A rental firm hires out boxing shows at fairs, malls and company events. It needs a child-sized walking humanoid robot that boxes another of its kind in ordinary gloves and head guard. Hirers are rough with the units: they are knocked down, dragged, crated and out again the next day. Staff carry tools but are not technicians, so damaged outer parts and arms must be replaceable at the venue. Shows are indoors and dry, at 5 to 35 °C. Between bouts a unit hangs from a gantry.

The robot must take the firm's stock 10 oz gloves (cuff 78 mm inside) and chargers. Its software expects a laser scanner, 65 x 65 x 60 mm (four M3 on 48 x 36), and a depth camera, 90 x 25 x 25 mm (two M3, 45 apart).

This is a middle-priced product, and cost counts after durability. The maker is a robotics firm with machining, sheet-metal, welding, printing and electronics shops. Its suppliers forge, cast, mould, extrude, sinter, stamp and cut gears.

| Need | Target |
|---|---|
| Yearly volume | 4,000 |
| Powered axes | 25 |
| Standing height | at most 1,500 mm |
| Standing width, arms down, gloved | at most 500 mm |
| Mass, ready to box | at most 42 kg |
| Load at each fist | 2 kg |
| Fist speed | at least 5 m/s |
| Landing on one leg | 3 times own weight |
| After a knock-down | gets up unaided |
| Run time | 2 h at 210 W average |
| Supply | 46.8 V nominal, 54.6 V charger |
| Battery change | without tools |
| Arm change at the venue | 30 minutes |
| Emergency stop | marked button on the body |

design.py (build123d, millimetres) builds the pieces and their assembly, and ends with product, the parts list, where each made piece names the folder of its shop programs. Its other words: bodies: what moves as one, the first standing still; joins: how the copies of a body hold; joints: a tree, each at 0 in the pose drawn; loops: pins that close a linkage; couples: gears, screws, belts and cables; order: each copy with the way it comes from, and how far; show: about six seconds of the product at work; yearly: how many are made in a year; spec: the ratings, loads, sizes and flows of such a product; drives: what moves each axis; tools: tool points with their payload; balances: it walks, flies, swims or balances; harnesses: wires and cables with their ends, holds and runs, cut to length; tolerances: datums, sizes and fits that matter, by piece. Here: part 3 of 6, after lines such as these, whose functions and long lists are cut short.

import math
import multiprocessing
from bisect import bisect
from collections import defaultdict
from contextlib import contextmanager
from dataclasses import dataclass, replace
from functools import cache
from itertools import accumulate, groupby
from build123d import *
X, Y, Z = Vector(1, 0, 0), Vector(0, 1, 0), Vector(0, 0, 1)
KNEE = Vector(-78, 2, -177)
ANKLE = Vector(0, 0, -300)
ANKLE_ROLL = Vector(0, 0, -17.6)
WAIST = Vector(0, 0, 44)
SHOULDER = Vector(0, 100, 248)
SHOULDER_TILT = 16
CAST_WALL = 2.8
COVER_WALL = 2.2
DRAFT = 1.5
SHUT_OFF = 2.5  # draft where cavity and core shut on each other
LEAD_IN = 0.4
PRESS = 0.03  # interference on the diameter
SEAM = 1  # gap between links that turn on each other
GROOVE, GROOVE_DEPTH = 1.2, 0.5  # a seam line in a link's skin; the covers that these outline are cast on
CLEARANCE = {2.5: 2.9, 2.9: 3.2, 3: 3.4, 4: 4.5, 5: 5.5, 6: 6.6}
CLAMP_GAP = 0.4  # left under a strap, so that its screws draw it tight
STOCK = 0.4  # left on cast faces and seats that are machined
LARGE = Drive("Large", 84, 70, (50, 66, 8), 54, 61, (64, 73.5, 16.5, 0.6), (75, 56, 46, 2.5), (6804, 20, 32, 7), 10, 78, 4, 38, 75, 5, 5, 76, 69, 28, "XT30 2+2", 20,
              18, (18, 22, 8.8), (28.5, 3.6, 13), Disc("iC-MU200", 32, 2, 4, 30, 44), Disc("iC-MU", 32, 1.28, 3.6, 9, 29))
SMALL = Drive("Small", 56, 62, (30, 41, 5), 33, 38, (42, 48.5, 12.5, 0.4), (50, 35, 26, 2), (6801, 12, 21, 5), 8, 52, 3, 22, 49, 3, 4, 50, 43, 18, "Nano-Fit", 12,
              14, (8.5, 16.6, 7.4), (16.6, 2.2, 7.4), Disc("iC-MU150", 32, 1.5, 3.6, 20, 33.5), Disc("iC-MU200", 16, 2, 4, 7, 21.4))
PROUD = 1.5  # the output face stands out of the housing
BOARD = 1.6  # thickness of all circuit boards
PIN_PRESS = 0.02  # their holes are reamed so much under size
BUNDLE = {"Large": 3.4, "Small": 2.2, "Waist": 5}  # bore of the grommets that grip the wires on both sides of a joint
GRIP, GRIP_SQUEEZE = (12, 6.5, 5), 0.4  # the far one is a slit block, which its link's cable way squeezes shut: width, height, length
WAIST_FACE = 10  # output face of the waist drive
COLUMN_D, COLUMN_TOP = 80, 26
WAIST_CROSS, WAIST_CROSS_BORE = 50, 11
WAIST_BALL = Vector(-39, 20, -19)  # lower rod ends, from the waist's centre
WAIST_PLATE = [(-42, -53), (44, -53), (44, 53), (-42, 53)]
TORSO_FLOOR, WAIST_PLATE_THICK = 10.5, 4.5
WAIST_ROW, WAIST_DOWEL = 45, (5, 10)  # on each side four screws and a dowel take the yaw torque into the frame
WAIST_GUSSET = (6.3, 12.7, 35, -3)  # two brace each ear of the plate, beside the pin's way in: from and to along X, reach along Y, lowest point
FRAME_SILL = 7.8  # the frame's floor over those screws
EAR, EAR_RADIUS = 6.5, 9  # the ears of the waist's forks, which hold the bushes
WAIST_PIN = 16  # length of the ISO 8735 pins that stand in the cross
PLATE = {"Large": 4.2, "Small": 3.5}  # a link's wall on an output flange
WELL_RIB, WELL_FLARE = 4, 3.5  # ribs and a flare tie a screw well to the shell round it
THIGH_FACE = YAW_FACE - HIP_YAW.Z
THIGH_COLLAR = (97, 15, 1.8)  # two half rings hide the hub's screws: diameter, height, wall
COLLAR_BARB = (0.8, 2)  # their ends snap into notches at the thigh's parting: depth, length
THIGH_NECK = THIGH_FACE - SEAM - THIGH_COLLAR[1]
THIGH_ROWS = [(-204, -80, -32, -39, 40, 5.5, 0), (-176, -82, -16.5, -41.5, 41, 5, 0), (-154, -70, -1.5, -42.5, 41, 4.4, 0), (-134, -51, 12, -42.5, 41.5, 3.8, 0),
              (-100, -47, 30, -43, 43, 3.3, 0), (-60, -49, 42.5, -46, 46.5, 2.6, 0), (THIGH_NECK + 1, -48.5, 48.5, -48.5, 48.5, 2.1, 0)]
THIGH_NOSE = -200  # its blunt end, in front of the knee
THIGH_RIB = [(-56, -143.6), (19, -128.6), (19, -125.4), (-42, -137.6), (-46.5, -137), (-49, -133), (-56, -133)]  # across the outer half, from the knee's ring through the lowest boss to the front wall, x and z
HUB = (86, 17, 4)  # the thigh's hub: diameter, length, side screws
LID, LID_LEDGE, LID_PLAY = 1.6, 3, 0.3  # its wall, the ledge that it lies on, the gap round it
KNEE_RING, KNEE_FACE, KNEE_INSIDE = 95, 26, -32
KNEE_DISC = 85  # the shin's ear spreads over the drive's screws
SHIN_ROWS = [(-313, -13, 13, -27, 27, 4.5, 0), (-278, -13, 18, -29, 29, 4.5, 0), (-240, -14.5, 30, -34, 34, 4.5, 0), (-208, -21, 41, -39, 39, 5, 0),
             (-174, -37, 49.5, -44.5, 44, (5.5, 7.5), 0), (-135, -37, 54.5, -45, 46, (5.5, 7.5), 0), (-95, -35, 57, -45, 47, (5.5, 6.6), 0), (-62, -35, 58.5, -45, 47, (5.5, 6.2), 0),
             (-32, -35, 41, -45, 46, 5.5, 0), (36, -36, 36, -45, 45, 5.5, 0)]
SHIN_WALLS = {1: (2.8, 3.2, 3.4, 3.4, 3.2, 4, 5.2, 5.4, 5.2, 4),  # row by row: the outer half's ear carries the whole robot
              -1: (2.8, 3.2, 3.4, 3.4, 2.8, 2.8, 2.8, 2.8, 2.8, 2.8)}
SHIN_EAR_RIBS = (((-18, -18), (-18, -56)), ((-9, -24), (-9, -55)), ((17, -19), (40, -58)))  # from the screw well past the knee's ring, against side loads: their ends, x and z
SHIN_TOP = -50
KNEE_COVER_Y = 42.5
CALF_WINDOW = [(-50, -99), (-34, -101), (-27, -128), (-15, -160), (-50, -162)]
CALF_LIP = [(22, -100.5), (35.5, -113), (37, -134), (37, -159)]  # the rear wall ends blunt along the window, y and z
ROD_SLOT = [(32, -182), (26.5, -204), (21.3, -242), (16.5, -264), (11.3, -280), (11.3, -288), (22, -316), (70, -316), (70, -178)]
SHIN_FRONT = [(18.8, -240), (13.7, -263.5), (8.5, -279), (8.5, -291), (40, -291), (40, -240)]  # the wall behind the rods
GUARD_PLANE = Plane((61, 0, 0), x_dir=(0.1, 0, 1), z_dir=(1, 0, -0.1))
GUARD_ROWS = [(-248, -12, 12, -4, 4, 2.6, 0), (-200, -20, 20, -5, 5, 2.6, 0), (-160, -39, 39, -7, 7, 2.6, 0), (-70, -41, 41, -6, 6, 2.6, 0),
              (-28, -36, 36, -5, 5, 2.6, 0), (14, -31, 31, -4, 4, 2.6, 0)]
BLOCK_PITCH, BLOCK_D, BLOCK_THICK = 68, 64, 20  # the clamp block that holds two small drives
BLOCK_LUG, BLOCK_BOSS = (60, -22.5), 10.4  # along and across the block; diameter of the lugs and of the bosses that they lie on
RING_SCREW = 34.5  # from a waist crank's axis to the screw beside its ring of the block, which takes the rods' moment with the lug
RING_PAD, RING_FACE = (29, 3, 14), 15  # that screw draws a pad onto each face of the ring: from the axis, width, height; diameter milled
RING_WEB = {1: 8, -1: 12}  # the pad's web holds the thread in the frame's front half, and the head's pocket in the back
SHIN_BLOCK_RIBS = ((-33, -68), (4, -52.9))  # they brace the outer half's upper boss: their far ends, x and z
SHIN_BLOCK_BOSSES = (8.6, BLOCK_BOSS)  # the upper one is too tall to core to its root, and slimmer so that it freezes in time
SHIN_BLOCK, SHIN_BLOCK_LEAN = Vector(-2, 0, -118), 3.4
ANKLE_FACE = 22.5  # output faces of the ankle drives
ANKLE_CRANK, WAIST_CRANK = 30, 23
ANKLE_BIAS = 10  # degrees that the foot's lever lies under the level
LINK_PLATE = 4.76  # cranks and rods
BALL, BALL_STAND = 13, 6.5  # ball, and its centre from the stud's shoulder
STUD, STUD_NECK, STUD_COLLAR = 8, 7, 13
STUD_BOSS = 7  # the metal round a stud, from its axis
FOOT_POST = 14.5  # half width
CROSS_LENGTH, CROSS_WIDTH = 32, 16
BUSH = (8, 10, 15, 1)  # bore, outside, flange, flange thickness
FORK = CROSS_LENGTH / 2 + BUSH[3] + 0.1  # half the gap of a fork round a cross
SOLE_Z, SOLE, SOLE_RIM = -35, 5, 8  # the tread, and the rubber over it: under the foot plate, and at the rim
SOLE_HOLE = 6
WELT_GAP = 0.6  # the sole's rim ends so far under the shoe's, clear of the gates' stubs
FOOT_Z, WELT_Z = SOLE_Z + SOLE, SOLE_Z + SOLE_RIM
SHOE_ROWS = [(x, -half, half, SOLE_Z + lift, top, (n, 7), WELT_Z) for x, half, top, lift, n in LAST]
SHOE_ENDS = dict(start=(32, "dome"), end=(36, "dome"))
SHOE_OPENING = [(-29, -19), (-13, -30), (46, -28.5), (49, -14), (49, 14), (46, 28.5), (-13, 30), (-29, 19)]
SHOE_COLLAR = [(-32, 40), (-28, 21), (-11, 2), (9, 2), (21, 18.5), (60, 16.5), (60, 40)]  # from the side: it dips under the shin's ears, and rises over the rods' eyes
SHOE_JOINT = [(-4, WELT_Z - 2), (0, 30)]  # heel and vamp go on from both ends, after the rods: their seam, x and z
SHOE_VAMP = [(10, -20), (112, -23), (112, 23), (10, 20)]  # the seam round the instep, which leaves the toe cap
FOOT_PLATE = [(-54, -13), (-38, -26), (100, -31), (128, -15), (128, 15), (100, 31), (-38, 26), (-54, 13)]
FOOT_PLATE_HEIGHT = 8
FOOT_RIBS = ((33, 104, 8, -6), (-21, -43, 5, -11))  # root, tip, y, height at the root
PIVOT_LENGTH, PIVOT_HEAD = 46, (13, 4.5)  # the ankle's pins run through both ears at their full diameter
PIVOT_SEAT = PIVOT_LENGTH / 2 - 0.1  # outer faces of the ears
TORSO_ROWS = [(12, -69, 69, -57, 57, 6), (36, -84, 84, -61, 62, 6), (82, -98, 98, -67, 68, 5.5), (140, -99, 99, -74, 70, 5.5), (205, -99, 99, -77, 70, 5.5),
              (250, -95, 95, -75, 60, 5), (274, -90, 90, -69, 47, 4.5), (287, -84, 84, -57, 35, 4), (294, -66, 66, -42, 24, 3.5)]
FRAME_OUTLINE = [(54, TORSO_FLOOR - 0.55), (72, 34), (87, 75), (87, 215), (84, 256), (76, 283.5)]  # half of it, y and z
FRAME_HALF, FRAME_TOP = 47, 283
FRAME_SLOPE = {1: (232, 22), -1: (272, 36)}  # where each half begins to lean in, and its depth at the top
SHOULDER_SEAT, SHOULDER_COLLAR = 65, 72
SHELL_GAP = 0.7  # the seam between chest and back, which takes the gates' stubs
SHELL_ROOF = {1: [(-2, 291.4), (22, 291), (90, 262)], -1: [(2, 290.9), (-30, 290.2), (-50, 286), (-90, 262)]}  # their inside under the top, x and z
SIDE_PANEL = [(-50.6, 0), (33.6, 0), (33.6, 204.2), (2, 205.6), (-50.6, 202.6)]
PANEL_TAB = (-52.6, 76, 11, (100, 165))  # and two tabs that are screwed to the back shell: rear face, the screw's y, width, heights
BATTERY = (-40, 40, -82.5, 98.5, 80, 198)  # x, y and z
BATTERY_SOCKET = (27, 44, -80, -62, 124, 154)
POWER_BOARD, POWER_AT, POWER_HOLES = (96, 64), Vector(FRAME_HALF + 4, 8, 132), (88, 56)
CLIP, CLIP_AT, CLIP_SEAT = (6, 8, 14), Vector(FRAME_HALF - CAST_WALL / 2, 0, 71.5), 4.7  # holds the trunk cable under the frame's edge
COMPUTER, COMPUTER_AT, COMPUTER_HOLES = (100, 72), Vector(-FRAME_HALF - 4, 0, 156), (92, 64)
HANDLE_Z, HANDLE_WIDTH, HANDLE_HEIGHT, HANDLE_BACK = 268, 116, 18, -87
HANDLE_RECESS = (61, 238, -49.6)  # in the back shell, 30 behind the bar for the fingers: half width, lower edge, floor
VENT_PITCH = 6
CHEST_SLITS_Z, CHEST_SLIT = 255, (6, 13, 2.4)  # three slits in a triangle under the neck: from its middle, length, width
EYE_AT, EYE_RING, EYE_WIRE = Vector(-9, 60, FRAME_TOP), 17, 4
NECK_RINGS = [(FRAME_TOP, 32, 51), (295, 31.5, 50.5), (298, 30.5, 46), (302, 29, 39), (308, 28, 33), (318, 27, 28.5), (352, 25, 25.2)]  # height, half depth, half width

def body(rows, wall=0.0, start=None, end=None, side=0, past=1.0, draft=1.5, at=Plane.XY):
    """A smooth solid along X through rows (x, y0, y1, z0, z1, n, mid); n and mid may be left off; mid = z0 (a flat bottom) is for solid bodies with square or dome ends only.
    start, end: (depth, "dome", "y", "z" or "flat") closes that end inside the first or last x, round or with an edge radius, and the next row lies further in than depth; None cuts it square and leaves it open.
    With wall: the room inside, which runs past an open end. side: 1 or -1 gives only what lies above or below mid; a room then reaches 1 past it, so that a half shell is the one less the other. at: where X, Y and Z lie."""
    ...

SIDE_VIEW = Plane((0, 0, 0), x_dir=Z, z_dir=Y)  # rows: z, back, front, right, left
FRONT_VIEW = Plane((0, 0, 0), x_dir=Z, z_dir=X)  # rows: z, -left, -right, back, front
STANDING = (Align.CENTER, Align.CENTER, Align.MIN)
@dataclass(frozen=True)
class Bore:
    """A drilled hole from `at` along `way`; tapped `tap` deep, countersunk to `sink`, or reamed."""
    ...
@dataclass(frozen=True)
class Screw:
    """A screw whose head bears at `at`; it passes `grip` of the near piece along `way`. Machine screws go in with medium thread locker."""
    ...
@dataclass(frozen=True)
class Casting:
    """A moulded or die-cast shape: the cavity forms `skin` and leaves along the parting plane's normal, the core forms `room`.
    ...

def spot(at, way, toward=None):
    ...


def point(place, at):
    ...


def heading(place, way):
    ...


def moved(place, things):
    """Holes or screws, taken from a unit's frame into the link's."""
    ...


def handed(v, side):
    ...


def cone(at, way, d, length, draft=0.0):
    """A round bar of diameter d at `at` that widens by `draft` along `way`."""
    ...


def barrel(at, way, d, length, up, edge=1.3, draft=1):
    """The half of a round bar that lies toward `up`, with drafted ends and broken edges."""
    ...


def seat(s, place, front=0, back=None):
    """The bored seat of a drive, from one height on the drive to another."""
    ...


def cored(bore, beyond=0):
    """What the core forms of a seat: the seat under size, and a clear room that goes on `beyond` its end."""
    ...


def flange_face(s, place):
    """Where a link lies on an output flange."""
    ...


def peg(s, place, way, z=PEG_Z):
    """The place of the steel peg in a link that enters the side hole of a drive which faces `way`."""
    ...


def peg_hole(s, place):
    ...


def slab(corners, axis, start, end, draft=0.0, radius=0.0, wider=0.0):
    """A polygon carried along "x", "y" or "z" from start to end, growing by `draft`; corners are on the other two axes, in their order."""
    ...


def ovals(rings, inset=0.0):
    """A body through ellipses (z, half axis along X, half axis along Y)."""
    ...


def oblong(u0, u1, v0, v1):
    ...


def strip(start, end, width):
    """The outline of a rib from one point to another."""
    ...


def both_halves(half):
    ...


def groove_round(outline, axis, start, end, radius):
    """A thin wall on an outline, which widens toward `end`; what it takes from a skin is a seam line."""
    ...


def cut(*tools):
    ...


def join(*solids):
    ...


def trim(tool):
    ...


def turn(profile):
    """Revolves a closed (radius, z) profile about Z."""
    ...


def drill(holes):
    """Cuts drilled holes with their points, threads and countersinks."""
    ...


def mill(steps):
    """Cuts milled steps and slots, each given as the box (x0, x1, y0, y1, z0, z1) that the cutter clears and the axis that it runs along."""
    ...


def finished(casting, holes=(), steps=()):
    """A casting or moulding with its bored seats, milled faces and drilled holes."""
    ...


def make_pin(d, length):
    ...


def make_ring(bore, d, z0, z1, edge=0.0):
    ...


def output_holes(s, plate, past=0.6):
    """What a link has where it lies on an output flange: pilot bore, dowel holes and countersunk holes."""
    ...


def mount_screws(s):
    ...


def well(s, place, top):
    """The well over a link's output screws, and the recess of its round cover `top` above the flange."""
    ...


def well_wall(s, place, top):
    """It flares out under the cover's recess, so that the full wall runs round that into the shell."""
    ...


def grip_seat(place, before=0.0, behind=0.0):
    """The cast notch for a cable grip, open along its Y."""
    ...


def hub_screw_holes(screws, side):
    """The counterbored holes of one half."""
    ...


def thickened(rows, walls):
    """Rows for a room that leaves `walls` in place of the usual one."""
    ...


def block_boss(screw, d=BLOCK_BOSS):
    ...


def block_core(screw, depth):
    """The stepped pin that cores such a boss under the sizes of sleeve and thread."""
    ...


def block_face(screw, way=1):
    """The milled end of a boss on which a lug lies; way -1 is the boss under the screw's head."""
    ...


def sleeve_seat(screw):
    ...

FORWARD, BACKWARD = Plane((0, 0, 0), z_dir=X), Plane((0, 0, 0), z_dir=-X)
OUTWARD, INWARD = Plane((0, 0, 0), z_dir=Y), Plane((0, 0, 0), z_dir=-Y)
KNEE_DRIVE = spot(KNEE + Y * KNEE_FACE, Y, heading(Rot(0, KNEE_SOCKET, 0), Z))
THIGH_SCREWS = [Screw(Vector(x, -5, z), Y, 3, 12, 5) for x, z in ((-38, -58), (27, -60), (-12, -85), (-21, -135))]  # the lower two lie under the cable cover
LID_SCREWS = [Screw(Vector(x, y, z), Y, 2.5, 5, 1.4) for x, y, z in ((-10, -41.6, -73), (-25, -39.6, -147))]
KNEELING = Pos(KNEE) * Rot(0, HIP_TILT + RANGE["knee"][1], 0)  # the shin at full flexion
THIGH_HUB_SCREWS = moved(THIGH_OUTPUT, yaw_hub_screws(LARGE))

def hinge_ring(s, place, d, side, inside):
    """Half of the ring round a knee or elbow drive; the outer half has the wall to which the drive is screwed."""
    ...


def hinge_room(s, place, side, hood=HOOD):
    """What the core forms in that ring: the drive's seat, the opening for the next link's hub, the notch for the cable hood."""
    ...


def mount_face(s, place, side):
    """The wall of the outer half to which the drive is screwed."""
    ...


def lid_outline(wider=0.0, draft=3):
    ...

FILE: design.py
@cache
def thigh_casting(side):
    """side 1 is the outer half, -1 the inner."""
    (hub_d, hub_length, _), neck, (barb, long) = HUB, THIGH_COLLAR[0] - 2 * THIGH_COLLAR[2], COLLAR_BARB
    hub_seat, wall_y = Bore(Z * THIGH_FACE, -Z, hub_d, hub_length + 1), KNEE_DRIVE.position.Y + LARGE.screw - PROUD
    shape = dict(side=side, at=SIDE_VIEW)
    with BuildPart() as skin:
        join(body(THIGH_ROWS, **shape))
        trim(slab(oblong(-150, 80, THIGH_NOSE, THIGH_NECK - 0.1), "y", -side, side * 60, -0.7))
        join(cone(Z * THIGH_FACE, -Z, neck, hub_length + 1) & slab(oblong(-60, 60, -60, THIGH_FACE - SEAM - 0.1), "y", 0, side * 60, -0.7))
        join(hinge_ring(LARGE, KNEE_DRIVE, KNEE_RING, side, KNEE_INSIDE))
        if side > 0:
            cut(cone((KNEE.X, wall_y, KNEE.Z), Y, KNEE_DISC + 2 * SEAM, 14, 5), KNEELING * slab(oblong(-36, 0, -110, 0), "y", wall_y - KNEE.Y + 0.3, 50, 5))  # the shin's ear turns here
        else:
            cut(lid_outline() - body(THIGH_ROWS, LID, **shape))
            cut(*(w.pocket() for w in THIGH_SCREWS), *(cone(w.joint, -Y, 8.6, 6, 3) for w in LID_SCREWS))
    with BuildPart() as room:
        join(body(THIGH_ROWS, CAST_WALL, past=0, **shape))
        cut(slab(oblong(-70, 70, THIGH_NECK - CAST_WALL, 0), "y", -2 * side, side * 60, 1))  # seat of the hub
        cut(slab(oblong(-150, 0, -250, THIGH_NOSE + CAST_WALL), "y", -2 * side, side * 60, 1))
        if side > 0:
            cut(*(w.boss() for w in THIGH_SCREWS), cone((KNEE.X, wall_y - LARGE.screw, KNEE.Z), Y, KNEE_RING - 2, 18, 8))
            cut(slab(THIGH_RIB, "y", -2, 60, 1))
            cut(KNEELING * slab(oblong(-36 - CAST_WALL, 0, -60, 0), "y", wall_y - KNEE.Y - CAST_WALL, 50, 5))
        else:
            cut(lid_outline(CAST_WALL) - body(THIGH_ROWS, LID + 2, **shape))
            join(lid_outline(-LID_LEDGE, -3) & slab(oblong(-60, 60, THIGH_SCREWS[3].at.Z + 8, THIGH_SCREWS[2].at.Z - 8), "y", -30, -55, -3))
            cut(*(w.tower(1.6) for w in THIGH_SCREWS), *(cone(w.joint + Y * 4, -Y, 11, 10, 3) for w in LID_SCREWS))
        join(*cored(hub_seat, 3), *hinge_room(LARGE, KNEE_DRIVE, side, 0))
        join(*(slab(oblong(way * (neck / 2 - barb - 0.2), way * 60, THIGH_NECK - 0.4, 0), "y", -side, side * long) for way in (1, -1)))
    return Casting(skin.part, room.part, OUTWARD if side > 0 else INWARD, [hub_seat], mount_face(LARGE, KNEE_DRIVE, side))


def thigh_holes(side):
    own = [w.clear for w in THIGH_SCREWS + moved(KNEE_DRIVE, mount_screws(LARGE)) if w.at.Y * side > 0]
    return own + hub_screw_holes(THIGH_HUB_SCREWS, side) + [w.tapped if side > 0 else w.tapped_through for w in (THIGH_SCREWS if side > 0 else LID_SCREWS)]


def make_thigh(side):
    return finished(thigh_casting(side), thigh_holes(side))


@cache
def thigh_lid_casting():
    shape = dict(side=-1, at=SIDE_VIEW)
    with BuildPart() as skin:
        join(body(THIGH_ROWS, **shape))
        trim(lid_outline(-LID_PLAY, -3))
        cut(*(w.pocket(8) for w in LID_SCREWS))
    with BuildPart() as room:
        join(body(THIGH_ROWS, LID, **shape))
        cut(*(w.tower(1.4, 0, 8) for w in LID_SCREWS))
        join(*(cone(w.joint + w.way, -w.way, CLEARANCE[w.d] + 0.2, 4, -1) for w in LID_SCREWS))
    return Casting(skin.part, room.part, INWARD.offset(34))


def make_thigh_lid():
    return finished(thigh_lid_casting())


@cache
def thigh_collar_casting():
    """Half a ring, with a barb inside each end."""
    (d, high, wall), (barb, long) = THIGH_COLLAR, COLLAR_BARB
    r, lean = d / 2 - wall, high * math.tan(math.radians(0.6))
    with BuildPart() as skin:
        turn([(r + 0.05, 0), (d / 2, 0), (d / 2 - lean, high), (r + 0.05 + lean, high)])
        join(*(slab([(way * x, y) for x, y in ((r + 1, -1), (r + 0.3, -1), (r - barb, long - 0.7), (r - barb, long), (r + 1, long))], "z", 0, high - 1, -0.6) for way in (1, -1)))
        trim(slab(oblong(-60, 60, 0.1, 60), "z", -1, high + 1, -0.6))
    return Casting(skin.part, None, Plane.XY)


def make_thigh_collar():
    return finished(thigh_collar_casting())


# ================================================================ shin
KNEE_OUTPUT = spot(Y * KNEE_FACE, Y, X)
SHIN_BLOCK_AT = spot(SHIN_BLOCK, Y, heading(Rot(0, SHIN_BLOCK_LEAN, 0), Z))
ANKLE_DRIVES = {  # the upper one works the long rod on the inner side
    "upper": spot(point(SHIN_BLOCK_AT, (BLOCK_PITCH / 2, 0, -ANKLE_FACE)), -Y, X),
    "lower": spot(point(SHIN_BLOCK_AT, (-BLOCK_PITCH / 2, 0, ANKLE_FACE)), Y, Z),
}
SHIN_BLOCK_SCREWS = [Screw(point(SHIN_BLOCK_AT, (way * BLOCK_LUG[0], BLOCK_LUG[1], -BLOCK_THICK / 2 - 6)), Y, 4, 40, BLOCK_THICK + 6) for way in (1, -1)]
SHIN_SCREWS = [Screw(Vector(x, -5, z), Y, 3, 12, 5) for x, z in ((40, -58), (0, -212), (0, -262))]
KNEE_GRIP, CALF_GRIP = spot((0, 37.25, -26.5), -Z, X), spot((-4, -34.25, -107), -Z, -X)
SHIN_DOWEL, SHIN_DOWELS = (3, 10), [Vector(3, 0, -198), Vector(0, 0, -245)]  # they keep the ankle's two ears in line
GUARD_SCREWS = [Screw(Vector(x, side * 8, COVER_WALL), -Z, 2.5, 5, COVER_WALL) for x in (-68, -138) for side in (1, -1)]  # heads in view

@cache
def shin_casting(side):
    """The outer half carries the ear on the knee drive; both end in an ear of the ankle fork."""
    shape = dict(start=(13, "z"), end=(SHIN_ROWS[-1][0], "z"), side=side, at=SIDE_VIEW)
    clear_y = KNEE_FACE + LARGE.screw - PROUD + SEAM
    near, (upper, lug) = [replace(w, grip=6) for w in SHIN_BLOCK_SCREWS], (w.joint for w in SHIN_BLOCK_SCREWS)
    guard_seat = GUARD_PLANE * slab([(2 * side, 0), (-side * 60, -0.8), (-side * 60, 30), (2 * side, 30)], "x", -230, 60)
    with BuildPart() as skin:
        join(body(SHIN_ROWS, **shape))
        cut(guard_seat)
        cut(slab(ROD_SLOT, "y", -side, side * 60, SHUT_OFF, 3), cone(ANKLE + Y * side * PIVOT_SEAT, Y * side, PIVOT_HEAD[0] + 1, 10, 3))
        if side > 0:
            join(cone(Vector(), Y, KNEE_DISC + 2.3, clear_y + 1.6, -2.2), cone(Y * (clear_y + 1), Y, KNEE_DISC - 1, 6, -58))
            cut(*well(LARGE, KNEE_OUTPUT, KNEE_COVER_Y - KNEE_FACE), cone(lug + Y * 20, Y, 5, 30, 1))
        else:
            cut(slab([(-60, 60), (-60, -92), (-27, SHIN_TOP), (36, SHIN_TOP), (70, -32), (70, 60)], "y", 1, -60, 1))
            cut(*(w.pocket() for w in near + SHIN_SCREWS))
    with BuildPart() as room:
        join(body(thickened(SHIN_ROWS, SHIN_WALLS[side]), CAST_WALL, **shape))
        cut(guard_seat.translate(X * -CAST_WALL))
        join(slab(oblong(30, 60, -190, -146), "y", -side, side * 37.5, -1))  # the long rod swings out here
        for place in ANKLE_DRIVES.values():
            centre = Vector(place.position.X, -side, place.position.Z)
            join(cone(centre, Y * side, SMALL.d + 2.6, SMALL.length - ANKLE_FACE + 1.6, -1), cone(centre, Y * side, BLOCK_D + 1.4, BLOCK_THICK / 2 + 1.5, -1))
        join(*(cone((w.at.X, -side, w.at.Z), Y * side, 11, BLOCK_THICK / 2 + 1, -1) for w in SHIN_BLOCK_SCREWS))
        cut(slab(SHIN_FRONT, "y", -2 * side, side * 60, 1), cone(ANKLE + Y * side * (FORK - STOCK), Y * side, 22, 20, 3))
        cut(*(cone(at - Y * 2 * side, Y * side, 2 * SHIN_DOWEL[0], 70, 1) for at in SHIN_DOWELS))
        cut(*(slab(oblong(w.at.X, wall, w.at.Z - 1, w.at.Z + 1), "y", -2 * side, side * 60, 1) for w, wall in zip(SHIN_SCREWS, (60, -30, -30))))  # a rib braces each boss
        cut(slab(oblong(-50, lug.X, lug.Z - 4.4, lug.Z + 4.4), "y", side * (BLOCK_THICK / 2 + 0.5), side * 60, 0.6))
        if side > 0:
            cut(*(slab(strip((upper.X, upper.Z), end, 3), "y", BLOCK_THICK / 2 + 1, 60, 1) for end in SHIN_BLOCK_RIBS))
            relief = [(-60, 60), (-60, -104), (-31, -61.5), (-27.5, -59.5), (-23, SHIN_TOP), (70, SHIN_TOP - 2), (70, 60)]
            join(slab(relief, "y", -1, clear_y, -1))  # the thigh's ring turns here
            cut(*(slab(strip(*ends, WELL_RIB), "y", clear_y, 60, 1) for ends in SHIN_EAR_RIBS))
            cut(well_wall(LARGE, KNEE_OUTPUT, KNEE_COVER_Y - KNEE_FACE), *(w.boss() for w in SHIN_SCREWS), *map(block_boss, SHIN_BLOCK_SCREWS, SHIN_BLOCK_BOSSES))
            join(slab(oblong(-6, 6, -34, -23.5), "y", 20, KNEE_GRIP.position.Y + GRIP[1] / 2, -1))  # cable way
            join(*(pin for w in SHIN_BLOCK_SCREWS for pin in block_core(w, 16)))
        else:
            cut(*(w.tower(1.6) for w in SHIN_SCREWS), *(w.tower(1.6, 0) for w in near))
            cut(CALF_GRIP * slab(corners((GRIP[0] + 4, CAST_WALL)), "y", GRIP[1] / 2, -20, DRAFT) - grip_seat(CALF_GRIP))  # a fork for the cable grip
        join(cone(ANKLE + Y * side * (FORK - 1), Y * side, 6.5, 16, -1))  # the pivot's hole is cored
        join(slab(oblong(-30, 30, -320, -272), "y", -side, side * (FORK - STOCK), -1), slab(CALF_WINDOW, "y", -side, side * 60, -1, 4))
        join(slab([(-side, CALF_LIP[0][1] + 1), *((side * y, z) for y, z in CALF_LIP), (-side, CALF_LIP[-1][1] - 1)], "x", -45, -15))
    faces = [flange_face(LARGE, KNEE_OUTPUT), *map(block_face, SHIN_BLOCK_SCREWS)] if side > 0 else [block_face(w, -1) for w in near]
    return Casting(skin.part, room.part, OUTWARD if side > 0 else INWARD, faces=faces)


def shin_steps(side):
    """The fork's thrust face is milled with the joint face."""
    return [(-30, 30, *sorted((-side, side * FORK)), -316, -271.8, "x")]


def shin_holes(side):
    screws = SHIN_BLOCK_SCREWS + SHIN_SCREWS
    guard = [w.tapped for w in moved(Location(GUARD_PLANE), GUARD_SCREWS) if w.at.Y * side > 0]
    pivot = Bore(ANKLE + Y * side * PIVOT_SEAT, Y * -side, BUSH[0], PIVOT_SEAT - FORK + 1, ream=True)
    dowels = [Bore(at, Y * side, SHIN_DOWEL[0] - side * PIN_PRESS, SHIN_DOWEL[1] / 2 + 0.5, ream=True) for at in SHIN_DOWELS]
    if side > 0:
        return [*moved(KNEE_OUTPUT, output_holes(LARGE, PLATE["Large"])), pivot, *dowels, *guard, *map(sleeve_seat, SHIN_BLOCK_SCREWS), *(w.tapped for w in screws)]
    return [pivot, *dowels, *guard, *(replace(w, grip=6).clear for w in screws)]


def make_shin(side):
    return finished(shin_casting(side), shin_holes(side), shin_steps(side))


@cache
def shin_guard_casting():
    """A shallow shield that rises in front of the knee."""
    shape = dict(start=(9, "z"), end=(16, "z"), side=1)
    with BuildPart() as skin:
        join(body(GUARD_ROWS, **shape))
        trim(slab(oblong(GUARD_ROWS[0][0] + 0.5, GUARD_ROWS[-1][0] - 0.5, -50, 50), "z", -1, 10, -3))
        cut(*(w.pocket(8) for w in GUARD_SCREWS))
    with BuildPart() as room:
        join(body(GUARD_ROWS, COVER_WALL, **shape))
        trim(slab(oblong(GUARD_ROWS[0][0] + 3, GUARD_ROWS[-1][0] - 3, -50, 50), "z", -2, 10, -20))
        cut(*(w.tower(1.4, high=12) for w in GUARD_SCREWS))
        join(*(cone(w.joint + w.way, -w.way, CLEARANCE[w.d] + 0.2, 4, -1) for w in GUARD_SCREWS))
    return Casting(skin.part, room.part, Plane.XY)


def make_shin_guard():
    return finished(shin_guard_casting())


# ================================================================ ankle and foot
FOOT_BALL = point(Rot(0, ANKLE_BIAS, 0), X * ANKLE_CRANK) - ANKLE_ROLL
SHOE_SCREWS = [Screw(Vector(x, y, FOOT_Z + 4.5), Z, 2.9, 9.5, FOOT_PLATE_HEIGHT - 4.5) for x, y in ((-41, 12), (-41, -12), (88, 16), (88, -16))]
CROSS_HOLES = [Bore(at - way * CROSS_LENGTH / 2, way, BUSH[1], CROSS_LENGTH + 1, sink=BUSH[1] + 2 * LEAD_IN, ream=True) for at, way in ((Vector(), Y), (ANKLE_ROLL, X))]
CROSS_ENDS = (ANKLE_ROLL.Z - CROSS_WIDTH / 2, CROSS_WIDTH / 2)
CROSS_FLANKS = [sorted((way * CROSS_WIDTH / 2, way * 21.2)) for way in (1, -1)]
CROSS_STEPS = [(*x, -25, 25, -7, CROSS_ENDS[1], "y") for x in CROSS_FLANKS] + [(-25, 25, *y, CROSS_ENDS[0], -10, "x") for y in CROSS_FLANKS]


def make_ankle_cross():
    with BuildPart() as cross:
        with BuildSketch(Plane.XY.offset(CROSS_ENDS[0])):
            Rectangle(CROSS_LENGTH, CROSS_LENGTH)
        extrude(amount=CROSS_ENDS[1] - CROSS_ENDS[0])
        mill(CROSS_STEPS)
        drill(CROSS_HOLES)
    return cross.part


@cache
def foot_casting():
    """A ribbed plate with the fork for the roll pivot, and two cheeks that take the rods."""
    top = FOOT_Z + FOOT_PLATE_HEIGHT
    with BuildPart() as skin:
        join(slab(oblong(FORK - STOCK, FOOT_BALL.X + STUD_BOSS, -FOOT_POST - STOCK, FOOT_POST + STOCK), "z", FOOT_BALL.Z + STUD_BOSS, top - 1, 1, 1))
        join(slab(oblong(-PIVOT_SEAT - STOCK, STOCK - FORK, -8, 8), "z", 7.5, top - 1, 1, 1))
        cut(slab([(0, 7.5), (FOOT_BALL.X - STUD_BOSS - 1, 7.5), (FOOT_BALL.X - STUD_BOSS + 1, 21), (0, 21)], "y", -20, 20))
        cut(slab(oblong(10, 50, -6.4, 6.4), "z", 7.4, 21, 1), slab(oblong(PIVOT_SEAT, 50, -6.3, 6.3), "z", -8, 21, 1))
        join(slab(FOOT_PLATE, "z", FOOT_Z, top, -3, 12))
        for root, tip, y, high in FOOT_RIBS:
            flank = slab([(root, top - 0.5), (root, high), (tip, top + 1), (tip + math.copysign(1, tip), top - 0.5)], "y", -20, 20)
            join(*(flank & slab(oblong(-60, 120, side * (y - 1.3), side * (y + 1.3)), "z", 0, top - 1, 1) for side in (1, -1)))
    with BuildPart() as room:
        for x0, x1 in ((-34, -2), (2, 40), (44, 74), (78, 106)):
            join(*(slab(oblong(x0, x1, side * 2, side * 24), "z", FOOT_Z - 1, FOOT_Z + 4.5, -3, 3) for side in (1, -1)))
        join(*(w.pocket(6) for w in SHOE_SCREWS if w.at.X < 0))
        join(*(slab(oblong(FORK + 2.5, FOOT_BALL.X + 4.5, side * 2, side * 12.5), "z", FOOT_Z - 1, -11, -DRAFT, 2) for side in (1, -1)))
    return Casting(skin.part, room.part, Plane.XY.offset(FOOT_Z))


FOOT_HOLES = [Bore(X * -PIVOT_SEAT, X, BUSH[0], 2 * PIVOT_SEAT + 1, ream=True), *(w.clear for w in SHOE_SCREWS),
              *(Bore(FOOT_BALL + Y * side * FOOT_POST, Y * -side, STUD, 13, tap=11) for side in (1, -1))]
FOOT_STEPS = [(-FORK, FORK, -20, 20, -13, 20, "y"), (-PIVOT_SEAT - 10, -PIVOT_SEAT, -20, 20, -9, 20, "y"),
              (8, 48, FOOT_POST, FOOT_POST + 10, 1, 20, "x"), (8, 48, -FOOT_POST - 10, -FOOT_POST, 1, 20, "x")]


def make_foot_plate():
    return finished(foot_casting(), FOOT_HOLES, FOOT_STEPS)


@cache
def shoe_casting(way):
    """The vamp (way 1) and the heel."""
    screws, (low, high) = [w for w in SHOE_SCREWS if w.at.X * way > 0], SHOE_JOINT
    front = slab([low, high, (150, high[1]), (150, low[1])], "y", -50, 50)
    with BuildPart() as skin:
        join(body(SHOE_ROWS, side=1, draft=2.5, **SHOE_ENDS))
        trim(front if way > 0 else slab(oblong(-80, 4, -50, 50), "z", low[1], 40, -3))
        cut(slab(SHOE_COLLAR, "y", -50, 50, radius=8))
        if way > 0:
            cut(groove_round(SHOE_VAMP, "z", -22, 25, 19) - body(SHOE_ROWS, GROOVE_DEPTH, side=1, draft=2.5, **SHOE_ENDS))
    with BuildPart() as room:
        join(body(SHOE_ROWS, COVER_WALL, side=1, draft=2.5, **SHOE_ENDS), slab(SHOE_OPENING, "z", -12, 30, -1, 10))
        if way < 0:
            join(front.translate(X * -0.2))
        cut(*(w.boss(proud=0, draft=0.55) for w in screws))
        join(*(w.pilot() for w in screws))
    return Casting(skin.part, room.part, Plane.XY.offset(WELT_Z))


def make_shoe(way):
    return finished(shoe_casting(way))


@cache
def sole_casting():
    """A rubber cup for the foot plate, rounded at heel and toe; a driver reaches the shoe's screws through it."""
    with BuildPart() as skin:
        join(body(SHOE_ROWS, side=-1, draft=3, **SHOE_ENDS))
        cut(slab(oblong(-80, 160, -50, 50), "z", WELT_Z - WELT_GAP, 0))
    with BuildPart() as room:
        join(slab(FOOT_PLATE, "z", FOOT_Z, WELT_Z + 1, 3, 12, 0.2), *(cone((w.at.X, w.at.Y, SOLE_Z - 1), Z, SOLE_HOLE, SOLE + 2, 2) for w in SHOE_SCREWS))
    return Casting(skin.part, room.part, Plane(Z * (WELT_Z - WELT_GAP), z_dir=-Z))


def make_sole():
    return finished(sole_casting())


# ================================================================ waist
WAIST_OUTPUT = spot(Z * WAIST_FACE, Z, Y)
WAIST_FORK = WAIST_CROSS / 2 + BUSH[3] + 0.1
STUD_WALL = WAIST_BALL.X + BALL_STAND


@cache
def column_casting():
    """A dish on the waist drive, with the fork for the roll pins; its rear wall takes both rods."""
    ear = [(-13, WAIST_FACE), (-EAR_RADIUS, WAIST.Z + 3), (-4, WAIST.Z + EAR_RADIUS), (4, WAIST.Z + EAR_RADIUS), (EAR_RADIUS, WAIST.Z + 3), (13, WAIST_FACE)]
    with BuildPart() as skin:
        for x0, x1 in ((WAIST_FORK, -STUD_WALL), (STUD_WALL, -WAIST_FORK)):
            join(slab(oblong(x0 - STOCK, x1 + STOCK, -20, 20), "z", WAIST.Z + 10, WAIST_FACE, 0.7))
        trim(slab(ear, "x", -50, 50))
        join(cone(Z * WAIST_FACE, Z, COLUMN_D, COLUMN_TOP - WAIST_FACE, -2) & slab(oblong(STUD_WALL - 0.8, 50, -50, 50), "z", WAIST_FACE, COLUMN_TOP, -1))
        join(slab(oblong(STUD_WALL - STOCK, -24.5, -WAIST_BALL.Y - STUD_BOSS - 1, WAIST_BALL.Y + STUD_BOSS + 1), "z", WAIST.Z + WAIST_BALL.Z + STUD_BOSS, WAIST_FACE, 1, 2))
        cut(cone(Z * (WAIST_FACE + PLATE["Large"]), Z, COLUMN_D - 10, 20, 2) & slab(oblong(-24.5, 24.5, -50, 50), "z", WAIST_FACE, 40, 1))
        cut(slab(oblong(34.5, 50, -30, 30), "z", WAIST_FACE + 5, 40, 1))
    with BuildPart() as room:
        join(*(slab(oblong(27, 32, side * 1.3, side * 18), "z", WAIST_FACE - 1, COLUMN_TOP - 3, -2, 1.5) for side in (1, -1)))
    return Casting(skin.part, room.part, Plane.XY.offset(WAIST_FACE), faces=[flange_face(LARGE, WAIST_OUTPUT)])


COLUMN_STEPS = [(-WAIST_FORK, WAIST_FORK, -36, 36, WAIST.Z - 11.8, 54, "y"), (STUD_WALL - 13, STUD_WALL, -38, 38, WAIST_FACE + 5.5, 54, "y")]
COLUMN_RELIEF = [(STUD_WALL - 15, STUD_WALL + 1.6, -40, 40, WAIST_FACE - 1, WAIST.Z + WAIST_BALL.Z - STUD_COLLAR / 2, "y")]  # the rods' eyes tilt into it
COLUMN_HOLES = [*moved(WAIST_OUTPUT, output_holes(LARGE, PLATE["Large"])),
                *(Bore(WAIST + X * way * (1 - STUD_WALL), X * -way, BUSH[1], EAR + 2, ream=True) for way in (1, -1)),
                *(Bore(WAIST + handed(WAIST_BALL, side) + X * BALL_STAND, X, STUD, 13, tap=11) for side in (1, -1))]


def make_waist_column():
    return finished(column_casting(), COLUMN_HOLES, COLUMN_STEPS + COLUMN_RELIEF)


WAIST_ARMS = [(X, WAIST_CROSS), (-X, WAIST_CROSS), (Y, CROSS_LENGTH), (-Y, CROSS_LENGTH)]
WAIST_PINS = [spot(way * (length / 2 + BUSH[3] + EAR), -way) for way, length in WAIST_ARMS]  # each stops on the floor of its hole
WAIST_LOCKS = [Pos(way * (length / 2 - 4) + Z * CROSS_WIDTH / 2) for way, length in WAIST_ARMS]  # set screws on the pins
WAIST_CROSS_HOLES = [Bore(Z * CROSS_WIDTH / 2, -Z, WAIST_CROSS_BORE, CROSS_WIDTH + 1, sink=WAIST_CROSS_BORE + 3),
                     *(Bore(way * length / 2, -way, BUSH[0], WAIST_PIN - BUSH[3] - EAR, sink=BUSH[0] + 2 * LEAD_IN, ream=True) for way, length in WAIST_ARMS),
                     *(Bore(lock.position, -Z, 3, 7, tap=6) for lock in WAIST_LOCKS)]
WAIST_CROSS_STEPS = [(*sorted((u * 14, u * 28)), *sorted((v * CROSS_WIDTH / 2, v * CROSS_LENGTH / 2)), -17, 17, "z") for v in (1, -1) for u in (1, -1)]


def make_waist_cross():
    """The cable to the legs runs down through its middle."""
    with BuildPart() as cross:
        Box(WAIST_CROSS, CROSS_LENGTH, CROSS_WIDTH)
        mill(WAIST_CROSS_STEPS)
        drill(WAIST_CROSS_HOLES)
    return cross.part


def make_waist_pin():
    """It is drawn out by the thread in its end."""
    with BuildPart() as pin:
        join(make_pin(BUSH[0] + PRESS / 2, WAIST_PIN))
        drill([Bore(Vector(), Z, 5, 10, tap=8)])
    return pin.part


def make_waist_liner():
    """It keeps the cable off the cross's edges"""
    return make_ring(WAIST_CROSS_BORE, WAIST_CROSS_BORE - 1.6, -CROSS_WIDTH / 2, CROSS_WIDTH / 2, LEAD_IN)


def make_set_screw():
    with BuildPart() as screw:
        turn([(0, -4), (1.15, -4), (1.5, -3.65), (1.5, 0), (0, 0)])
        with BuildSketch():
            RegularPolygon(0.75, 6, major_radius=False)
        extrude(amount=-1.5, mode=Mode.SUBTRACT)
    return screw.part


WAIST_PLATE_SCREWS = [Screw(Vector(x, y, TORSO_FLOOR - WAIST_PLATE_THICK), Z, 5, 12, WAIST_PLATE_THICK, sunk=True)
                      for x in (36, 16, -16, -34) for y in (WAIST_ROW, -WAIST_ROW)]
WAIST_DOWELS = [Vector(26, y, TORSO_FLOOR) for y in (WAIST_ROW, -WAIST_ROW)]


@cache
def waist_plate_casting():
    under = TORSO_FLOOR - WAIST_PLATE_THICK
    with BuildPart() as skin:
        join(*(slab(oblong(-20, 20, side * (FORK - STOCK), side * (FORK + EAR)), "z", -10, TORSO_FLOOR, 1) for side in (1, -1)))
        trim(slab([(-13, TORSO_FLOOR), (-EAR_RADIUS, -3), (-4, -EAR_RADIUS), (4, -EAR_RADIUS), (EAR_RADIUS, -3), (13, TORSO_FLOOR)], "y", -50, 50))
        join(slab(WAIST_PLATE, "z", TORSO_FLOOR, under, -3, 8))
        near, far, reach, low = WAIST_GUSSET
        for side in (1, -1):
            wedge = slab([(side * (FORK + 2), low), (side * (FORK + EAR), low), (side * reach, under + 0.2), (side * (FORK + 2), under + 0.2)], "x", -20, 20)
            join(*(wedge & slab([(way * near, low), (way * (EAR_RADIUS - 0.3), low), (way * far, TORSO_FLOOR), (way * (near - 0.5), TORSO_FLOOR)], "y", -50, 50) for way in (1, -1)))
    with BuildPart() as room:
        half = [(37, FORK + 3), (13, FORK + 3), (13, FORK - 1), (-22, FORK - 1), (-22, 36), (-50, 36)]
        join(slab(half + [(x, -y) for x, y in reversed(half)], "z", TORSO_FLOOR + 1, under - 0.5, -2, 1.5))
    return Casting(skin.part, room.part, Plane((0, 0, TORSO_FLOOR), z_dir=-Z))


WAIST_PLATE_STEPS = [(-28, 17, -FORK, FORK, -EAR_RADIUS - 1, TORSO_FLOOR + 0.5, "x")]
WAIST_PLATE_HOLES = [w.clear for w in WAIST_PLATE_SCREWS] + [Bore(Y * side * (FORK + EAR + 0.5), Y * -side, BUSH[1], EAR + 2, ream=True) for side in (1, -1)]
WAIST_PLATE_HOLES += [Bore(at, -Z, WAIST_DOWEL[0] - PIN_PRESS, WAIST_PLATE_THICK + 1, ream=True) for at in WAIST_DOWELS]


def make_waist_plate():
    return finished(waist_plate_casting(), WAIST_PLATE_HOLES, WAIST_PLATE_STEPS)


# ================================================================ torso
TORSO_BLOCK_AT = spot(Z * 47, -X, Y)
TILT_DRIVE = spot((STUD_WALL + LINK_PLATE, BLOCK_PITCH / 2, TORSO_BLOCK_AT.position.Z), -X, heading(Rot(45, 0, 0), Z))
SHOULDER_AXIS = heading(Rot(SHOULDER_TILT, 0, 0), Y)
SHOULDER_DRIVE = spot(SHOULDER, SHOULDER_AXIS, X)
POWER_BOARD_AT, COMPUTER_PLACE = spot(POWER_AT, X, Y), spot(COMPUTER_AT, -X, -Y)


def sided(place, side):
    return spot(handed(place.position, side), handed(heading(place, Z), side), handed(heading(place, X), side))


def corner_screws(place, pattern):
    return moved(place, [Screw(Vector(u * pattern[0] / 2, v * pattern[1] / 2, BOARD), -Z, 3, 6, BOARD) for u in (1, -1) for v in (1, -1)])


TORSO_BLOCK_SCREWS, RING_SCREWS = (moved(TORSO_BLOCK_AT, [Screw(Vector(way * along, across, BLOCK_THICK / 2 + 6), -Z, 4, 40, BLOCK_THICK + 6) for way in (1, -1)])
                                   for along, across in (BLOCK_LUG, (BLOCK_PITCH / 2 + RING_SCREW, 0)))
FRAME_SCREWS = [Screw(Vector(-5, side * y, z), X, 3, 12, 5) for side in (1, -1) for y, z in ((81, 207), (72, 275.5), (22, 275.5))]
SHOULDER_PEGS = [peg(SMALL, sided(SHOULDER_DRIVE, side), X) for side in (1, -1)]
POWER_SCREWS, COMPUTER_SCREWS = corner_screws(POWER_BOARD_AT, POWER_HOLES), corner_screws(COMPUTER_PLACE, COMPUTER_HOLES)
SHELL_SCREWS = {way: [Screw(Vector(way * (FRAME_HALF + 4.2), side * y, z), X * -way, 3, 6, 2.2) for side in (1, -1) for y, z in ((50, 28), (70, 222))] for way in (1, -1)}
HANDLE_SCREWS = [Screw(Vector(-FRAME_HALF - 4, side * (HANDLE_WIDTH / 2 - 8), HANDLE_Z), X, 5, 12, 4) for side in (1, -1)]
PANEL_SCREWS = [Screw(Vector(PANEL_TAB[0] + COVER_WALL, side * PANEL_TAB[1], z), -X, 2.9, 9.5, COVER_WALL) for side in (1, -1) for z in PANEL_TAB[3]]
NECK_SCREWS = [Screw(Vector(x, y, FRAME_TOP + 4), -Z, 4, 10, 4) for x in (11, -11) for y in (40, -40)]
SOCKET_SCREWS = [Screw(Vector(FRAME_HALF + 2, -71, z), -X, 3, 6, 2) for z in (BATTERY_SOCKET[4] - 5, BATTERY_SOCKET[5] + 5)]


def shoulder_barrels(d, length, up, draft=1):
    return [barrel(handed(SHOULDER - SHOULDER_AXIS * PROUD, side), handed(-SHOULDER_AXIS, side), d, length, up, draft=draft) for side in (1, -1)]


def battery_window(way):
    return slab(oblong(70, 120, BATTERY[4] - 2.1, BATTERY[5] + 2.1), "x", -way, way * (BATTERY[1] + 0.5), -SHUT_OFF)


def ring_pad(way, side):
    """The rib whose end lies on a ring of the drive block, with its web to the side wall."""
    (start, width, high), web, z = RING_PAD, RING_WEB[way], TORSO_BLOCK_AT.position.Z
    half = [(start, high / 2), (start + width, high / 2), (start + 2 * width, web / 2), (60, web / 2)]
    outline = [(side * (BLOCK_PITCH / 2 + r), z + up) for r, up in half + [(r, -up) for r, up in reversed(half)]]
    return slab(outline, "x", way * BLOCK_THICK / 2, way * 60, 1)


def frame_faces():
    """The front half's bosses and pads are milled at one setting, so that the drive block lies on all four."""
    pads = [Vector(BLOCK_THICK / 2, side * (BLOCK_PITCH / 2 + RING_PAD[0] + RING_PAD[1] / 2), TORSO_BLOCK_AT.position.Z) for side in (1, -1)]
    return [Bore(at, X, RING_FACE, 0) for at in [w.joint for w in TORSO_BLOCK_SCREWS] + pads]

@cache
def frame_casting(way):
    """Half of the box that holds the battery and clamps the shoulder drives; way 1 is the front."""
    up, (knee, brow) = X * way, FRAME_SLOPE[way]
    seats = [seat(SMALL, sided(SHOULDER_DRIVE, side), back=-56) for side in (1, -1)]

    def slope(inset):
        return slab([(way * (FRAME_HALF - inset), knee - inset), (way * (brow - inset), FRAME_TOP + 1), (way * 70, FRAME_TOP + 1), (way * 70, knee - inset)], "y", -100, 100)

    inside = [(y - CAST_WALL - 0.4, max(z, TORSO_FLOOR + 5.5)) for y, z in FRAME_OUTLINE[:-1] + [(78, FRAME_TOP - 6)]]
    with BuildPart() as skin:
        join(slab(both_halves(FRAME_OUTLINE), "x", 0, way * FRAME_HALF, -1, 5))
        cut(slope(0))
        join(*shoulder_barrels(SHOULDER_SEAT, 30, up), *(w.boss(6, 0) for w in SHELL_SCREWS[way] + (POWER_SCREWS if way > 0 else COMPUTER_SCREWS)))
        if way < 0:
            cut(*(w.pocket() for w in FRAME_SCREWS + TORSO_BLOCK_SCREWS + RING_SCREWS), slab(oblong(-120, 120, 0, 300), "x", 1, -CLAMP_GAP))
        else:
            cut(*(cone(w.joint + X * 20, X, 4.5, 30, DRAFT) for w in TORSO_BLOCK_SCREWS + RING_SCREWS))  # the block's bosses are cored from outside
    with BuildPart() as room:
        join(slab(both_halves(inside), "x", -way, way * (FRAME_HALF - CAST_WALL), -1, 3))
        cut(slope(CAST_WALL + 0.3))
        ribs = [oblong(-90, 90, z, z + 2) for z in (BATTERY[4] + 8, BATTERY[5] - 10)]  # the battery slides between these
        cut(*(slab(rib, "x", way * (BATTERY[1] + 0.2), way * 60, 3) for rib in ribs))
        ribs = [oblong(side * 52, side * 90, *z) for side in (1, -1) for z in ((BATTERY[4] - 3, BATTERY[4] - 0.42), (BATTERY[5] + 0.8, BATTERY[5] + 3))]
        cut(*(slab(rib, "x", way * 14, way * 60, 1) for rib in ribs), *(slab(oblong(side * 56, side * 59, 201, 290), "x", -2 * way, way * 60, 1) for side in (1, -1)))
        cut(*(slab(oblong(side * (76.5 if way > 0 else 75.3), side * 90, 199.5, 205), "x", way * 13, way * 60, 1) for side in (1, -1)))
        cut(slab(oblong(-70, 70, 0, TORSO_FLOOR + FRAME_SILL), "x", way * (BLOCK_THICK / 2 + 1), way * 60, 1))
        drives = [Vector(-way, side * BLOCK_PITCH / 2, TORSO_BLOCK_AT.position.Z) for side in (1, -1)]
        join(*(cone(at, up, BLOCK_D + 2.6, BLOCK_THICK / 2 + 1.5, -1) for at in drives))
        if way > 0:
            cut(*(cone(w.joint - X * 2, X, 7.6, 70, 1) for w in FRAME_SCREWS), *map(block_boss, TORSO_BLOCK_SCREWS), *(cone(w.joint - X * 6, X, 7, 6, 3) for w in SOCKET_SCREWS))
            braces = [strip((w.at.Y, w.at.Z), end, CAST_WALL) for w in TORSO_BLOCK_SCREWS for end in ((w.at.Y, BATTERY[4] - 2), (1.4 * w.at.Y, w.at.Z - 8))]
            cut(*(slab(brace, "x", BLOCK_THICK / 2 + 4.5, 60, 1) for brace in braces))
            join(*(pin for w in TORSO_BLOCK_SCREWS for pin in block_core(w, 15)))
            join(*(cone(at, X, SMALL.d + 4, 37, -1) for at in drives))  # the drives dip over the sill as their rods' studs go in
            cut(*(ring_pad(way, side) for side in (1, -1)))
            join(*(block_core(w, 15)[-1] for w in RING_SCREWS))
            windows = [oblong(-54, 54, 208, 244), oblong(BATTERY_SOCKET[2] - 0.6, BATTERY_SOCKET[3] + 8, BATTERY_SOCKET[4] - 0.6, BATTERY_SOCKET[5] + 0.6)]
        else:
            cut(*(w.tower(1.6) for w in FRAME_SCREWS), *(replace(w, grip=6).tower(1.6, 0) for w in TORSO_BLOCK_SCREWS), *(cone(w.joint + X * 8, -X, 9, 8, 3) for w in HANDLE_SCREWS))
            cut(*(slab(oblong(w.at.Y - 4, w.at.Y + 4, w.at.Z + 1.5, BATTERY[4] - 2), "x", w.joint.X - 1, -60, 1) for w in (replace(w, grip=6) for w in TORSO_BLOCK_SCREWS)))
            cut(*(ring_pad(way, side) for side in (1, -1)))
            windows = [oblong(-44, 44, 204, 246)]
        join(*(slab(window, "x", way * 30, way * 60, -1, 1) for window in windows), slab(oblong(-39.3, 39.3, 0, 78.3), "x", -way, way * 60, -SHUT_OFF, 5))
        join(*(core for bore in seats for core in cored(bore, 7)), battery_window(way), cone(Z * 270, Z, 28, 20))
    return Casting(skin.part, room.part, FORWARD if way > 0 else BACKWARD.offset(CLAMP_GAP), seats, frame_faces() * (way > 0))


def frame_steps(way):
    x = sorted((-way, way * 40))
    return [(*x, -66, 66, TORSO_FLOOR - 13, TORSO_FLOOR, "y"), (*x, -86, 86, FRAME_TOP, FRAME_TOP + 13, "y")]


def gate_stub(way):
    """What the cutter clears over the upper rim, where the casting is fed."""
    return (*sorted((0 if way > 0 else -CLAMP_GAP, -2 * way)), -86, 86, FRAME_TOP - 10, FRAME_TOP + 3, "y")


def frame_holes(way):
    own = [w.tapped_through for w in SHELL_SCREWS[way] + WAIST_PLATE_SCREWS + NECK_SCREWS if w.at.X * way > 0]
    if way > 0:
        own += [Bore(at, Z, WAIST_DOWEL[0] + PIN_PRESS, FRAME_SILL + 2, ream=True) for at in WAIST_DOWELS] + [*map(sleeve_seat, TORSO_BLOCK_SCREWS)]
        return own + [w.tapped for w in FRAME_SCREWS + TORSO_BLOCK_SCREWS + RING_SCREWS + POWER_SCREWS + SOCKET_SCREWS] + [peg_hole(SMALL, place) for place in SHOULDER_PEGS]
    eyes = [Bore(handed(EYE_AT, side), -Z, 5, 10, tap=8) for side in (1, -1)]
    return own + [w.tapped for w in COMPUTER_SCREWS + HANDLE_SCREWS] + [replace(w, grip=6).clear for w in FRAME_SCREWS + TORSO_BLOCK_SCREWS + RING_SCREWS] + eyes


def make_torso_frame(way):
    return finished(frame_casting(way), frame_holes(way), frame_steps(way))


def make_edge_clip():
    """The cable runs along X through the origin."""
    with BuildPart() as clip:
        with Locations((0, 0, -CLIP[1] / 2)):
            Box(*CLIP, align=STANDING)
        with Locations((0, 0, CLIP_SEAT)):
            Box(CAST_WALL, *CLIP[1:], align=STANDING, mode=Mode.SUBTRACT)
        cut(cone(X * -CLIP[0], X, BUNDLE["Waist"], 2 * CLIP[0]))
    return clip.part


def handle_recess(wall=0):
    half, low, floor = HANDLE_RECESS
    recess = slab(oblong(-half - wall, half + wall, low - wall, 330), "x", floor + wall, -90, 4, 10 + wall)
    return recess.fillet(COVER_WALL + wall, recess.faces().sort_by(Axis.X)[-1].edges())


def torso_skin(wall=0, side=0):
    """Cavity and core shut on it in the openings of the shells."""
    return body([(*r, 0) for r in TORSO_ROWS], wall, side=side, draft=SHUT_OFF, at=FRONT_VIEW)


def torso_body(way, wall=0):
    """Half of the torso, `wall` under its skin; the back has the handle's recess, with a rounded rim."""
    half = torso_skin(wall, way)
    if way > 0:
        return half
    back = (half - handle_recess(wall)).solid()
    return back.fillet(1.5 * COVER_WALL - wall, [back.edges().sort_by_distance((HANDLE_BACK, 0, HANDLE_RECESS[1]))[0]])


def torso_room(way):
    """The inside of a shell; the back's roof runs into the recess's floor with a fillet."""
    room = (torso_body(way, COVER_WALL) & slab([(-2 * way, 0), *SHELL_ROOF[way], (way * 90, 0)], "y", -120, 120)).solid()
    if way > 0:
        return room
    floor = HANDLE_RECESS[2]
    roof = room.faces().sort_by_distance((floor + 4 * COVER_WALL, 0, TORSO_ROWS[-1][0]))[0]
    return room.fillet(COVER_WALL / 2, roof.edges().filter_by_position(Axis.X, floor, floor + 2 * COVER_WALL))


@cache
def torso_shell_casting(way):
    """Chest (way 1) and back: open at the hem, notched for neck, shoulders, side panels and battery."""
    top = TORSO_ROWS[-1][0]
    with BuildPart() as skin:
        join(torso_body(way))
        trim(slab(oblong(-120, 120, TORSO_ROWS[0][0] + 0.1, top - 0.1), "x", -way, way * 90, -SHUT_OFF))
        join(*shoulder_barrels(SHOULDER_COLLAR, 30, X * way, SHUT_OFF))
        cut(*(w.pocket() for w in SHELL_SCREWS[way]), slab(oblong(-130, 130, 0, 310), "x", -way, way * SHELL_GAP / 2))
    with BuildPart() as room:
        join(torso_room(way))
        cut(*(w.tower(1.4, 0) for w in SHELL_SCREWS[way]))
        join(*(cone(handed(SHOULDER, side), handed(-SHOULDER_AXIS, side), SHOULDER_COLLAR - 2 * COVER_WALL - 1, 34) for side in (1, -1)))
        join(*(slab(SIDE_PANEL, "y", side * 45, side * 120, -0.8) for side in (1, -1)), battery_window(way))
        join(ovals([(z, *NECK_RINGS[0][1:]) for z in (FRAME_TOP - 4, top + 4)], -0.6))
        join(*(cone(w.joint + w.way, -w.way, 3.6, 4, -1) for w in SHELL_SCREWS[way]))
        if way < 0:
            cut(*(w.boss(20, 0) for w in PANEL_SCREWS))
            join(*(w.pilot() for w in PANEL_SCREWS))
            join(*(slab(oblong(side * EYE_AT.Y - 6, side * EYE_AT.Y + 6, 286, 300), "x", 1, EYE_AT.X - 6, -1) for side in (1, -1)))
            legs = [oblong(w.at.Y - 9, w.at.Y + 9, HANDLE_Z - 10, HANDLE_Z + 10) for w in HANDLE_SCREWS]
            vents = [oblong(side * 76, side * 88, z, z + 3.4) for side in (1, -1) for z in range(180, 210, VENT_PITCH)]
            vents += [oblong(-34, 34, z, z + 3.4) for z in range(142, 172, VENT_PITCH)]  # over the fans
            join(*(slab(leg, "x", -44, -54, -1, 3) for leg in legs), *(slab(vent, "x", -54, -80, -1) for vent in vents))
        else:
            join(*(slab(oblong(side * 52, side * 68, z, z + 2.2), "x", 60, 75, -1) for side in (1, -1) for z in range(181, 199, VENT_PITCH)))  # sound
            out, length, width = CHEST_SLIT
            slit = slab(oblong(-length / 2, length / 2, out - width / 2, out + width / 2), "x", 52, 66, -1)
            join(*(slit.rotate(Axis.X, a).translate(Z * CHEST_SLITS_Z) for a in range(0, 360, 120)))
    return Casting(skin.part, room.part, (FORWARD if way > 0 else BACKWARD).offset(SHELL_GAP / 2))


def make_torso_shell(way):
    return finished(torso_shell_casting(way))
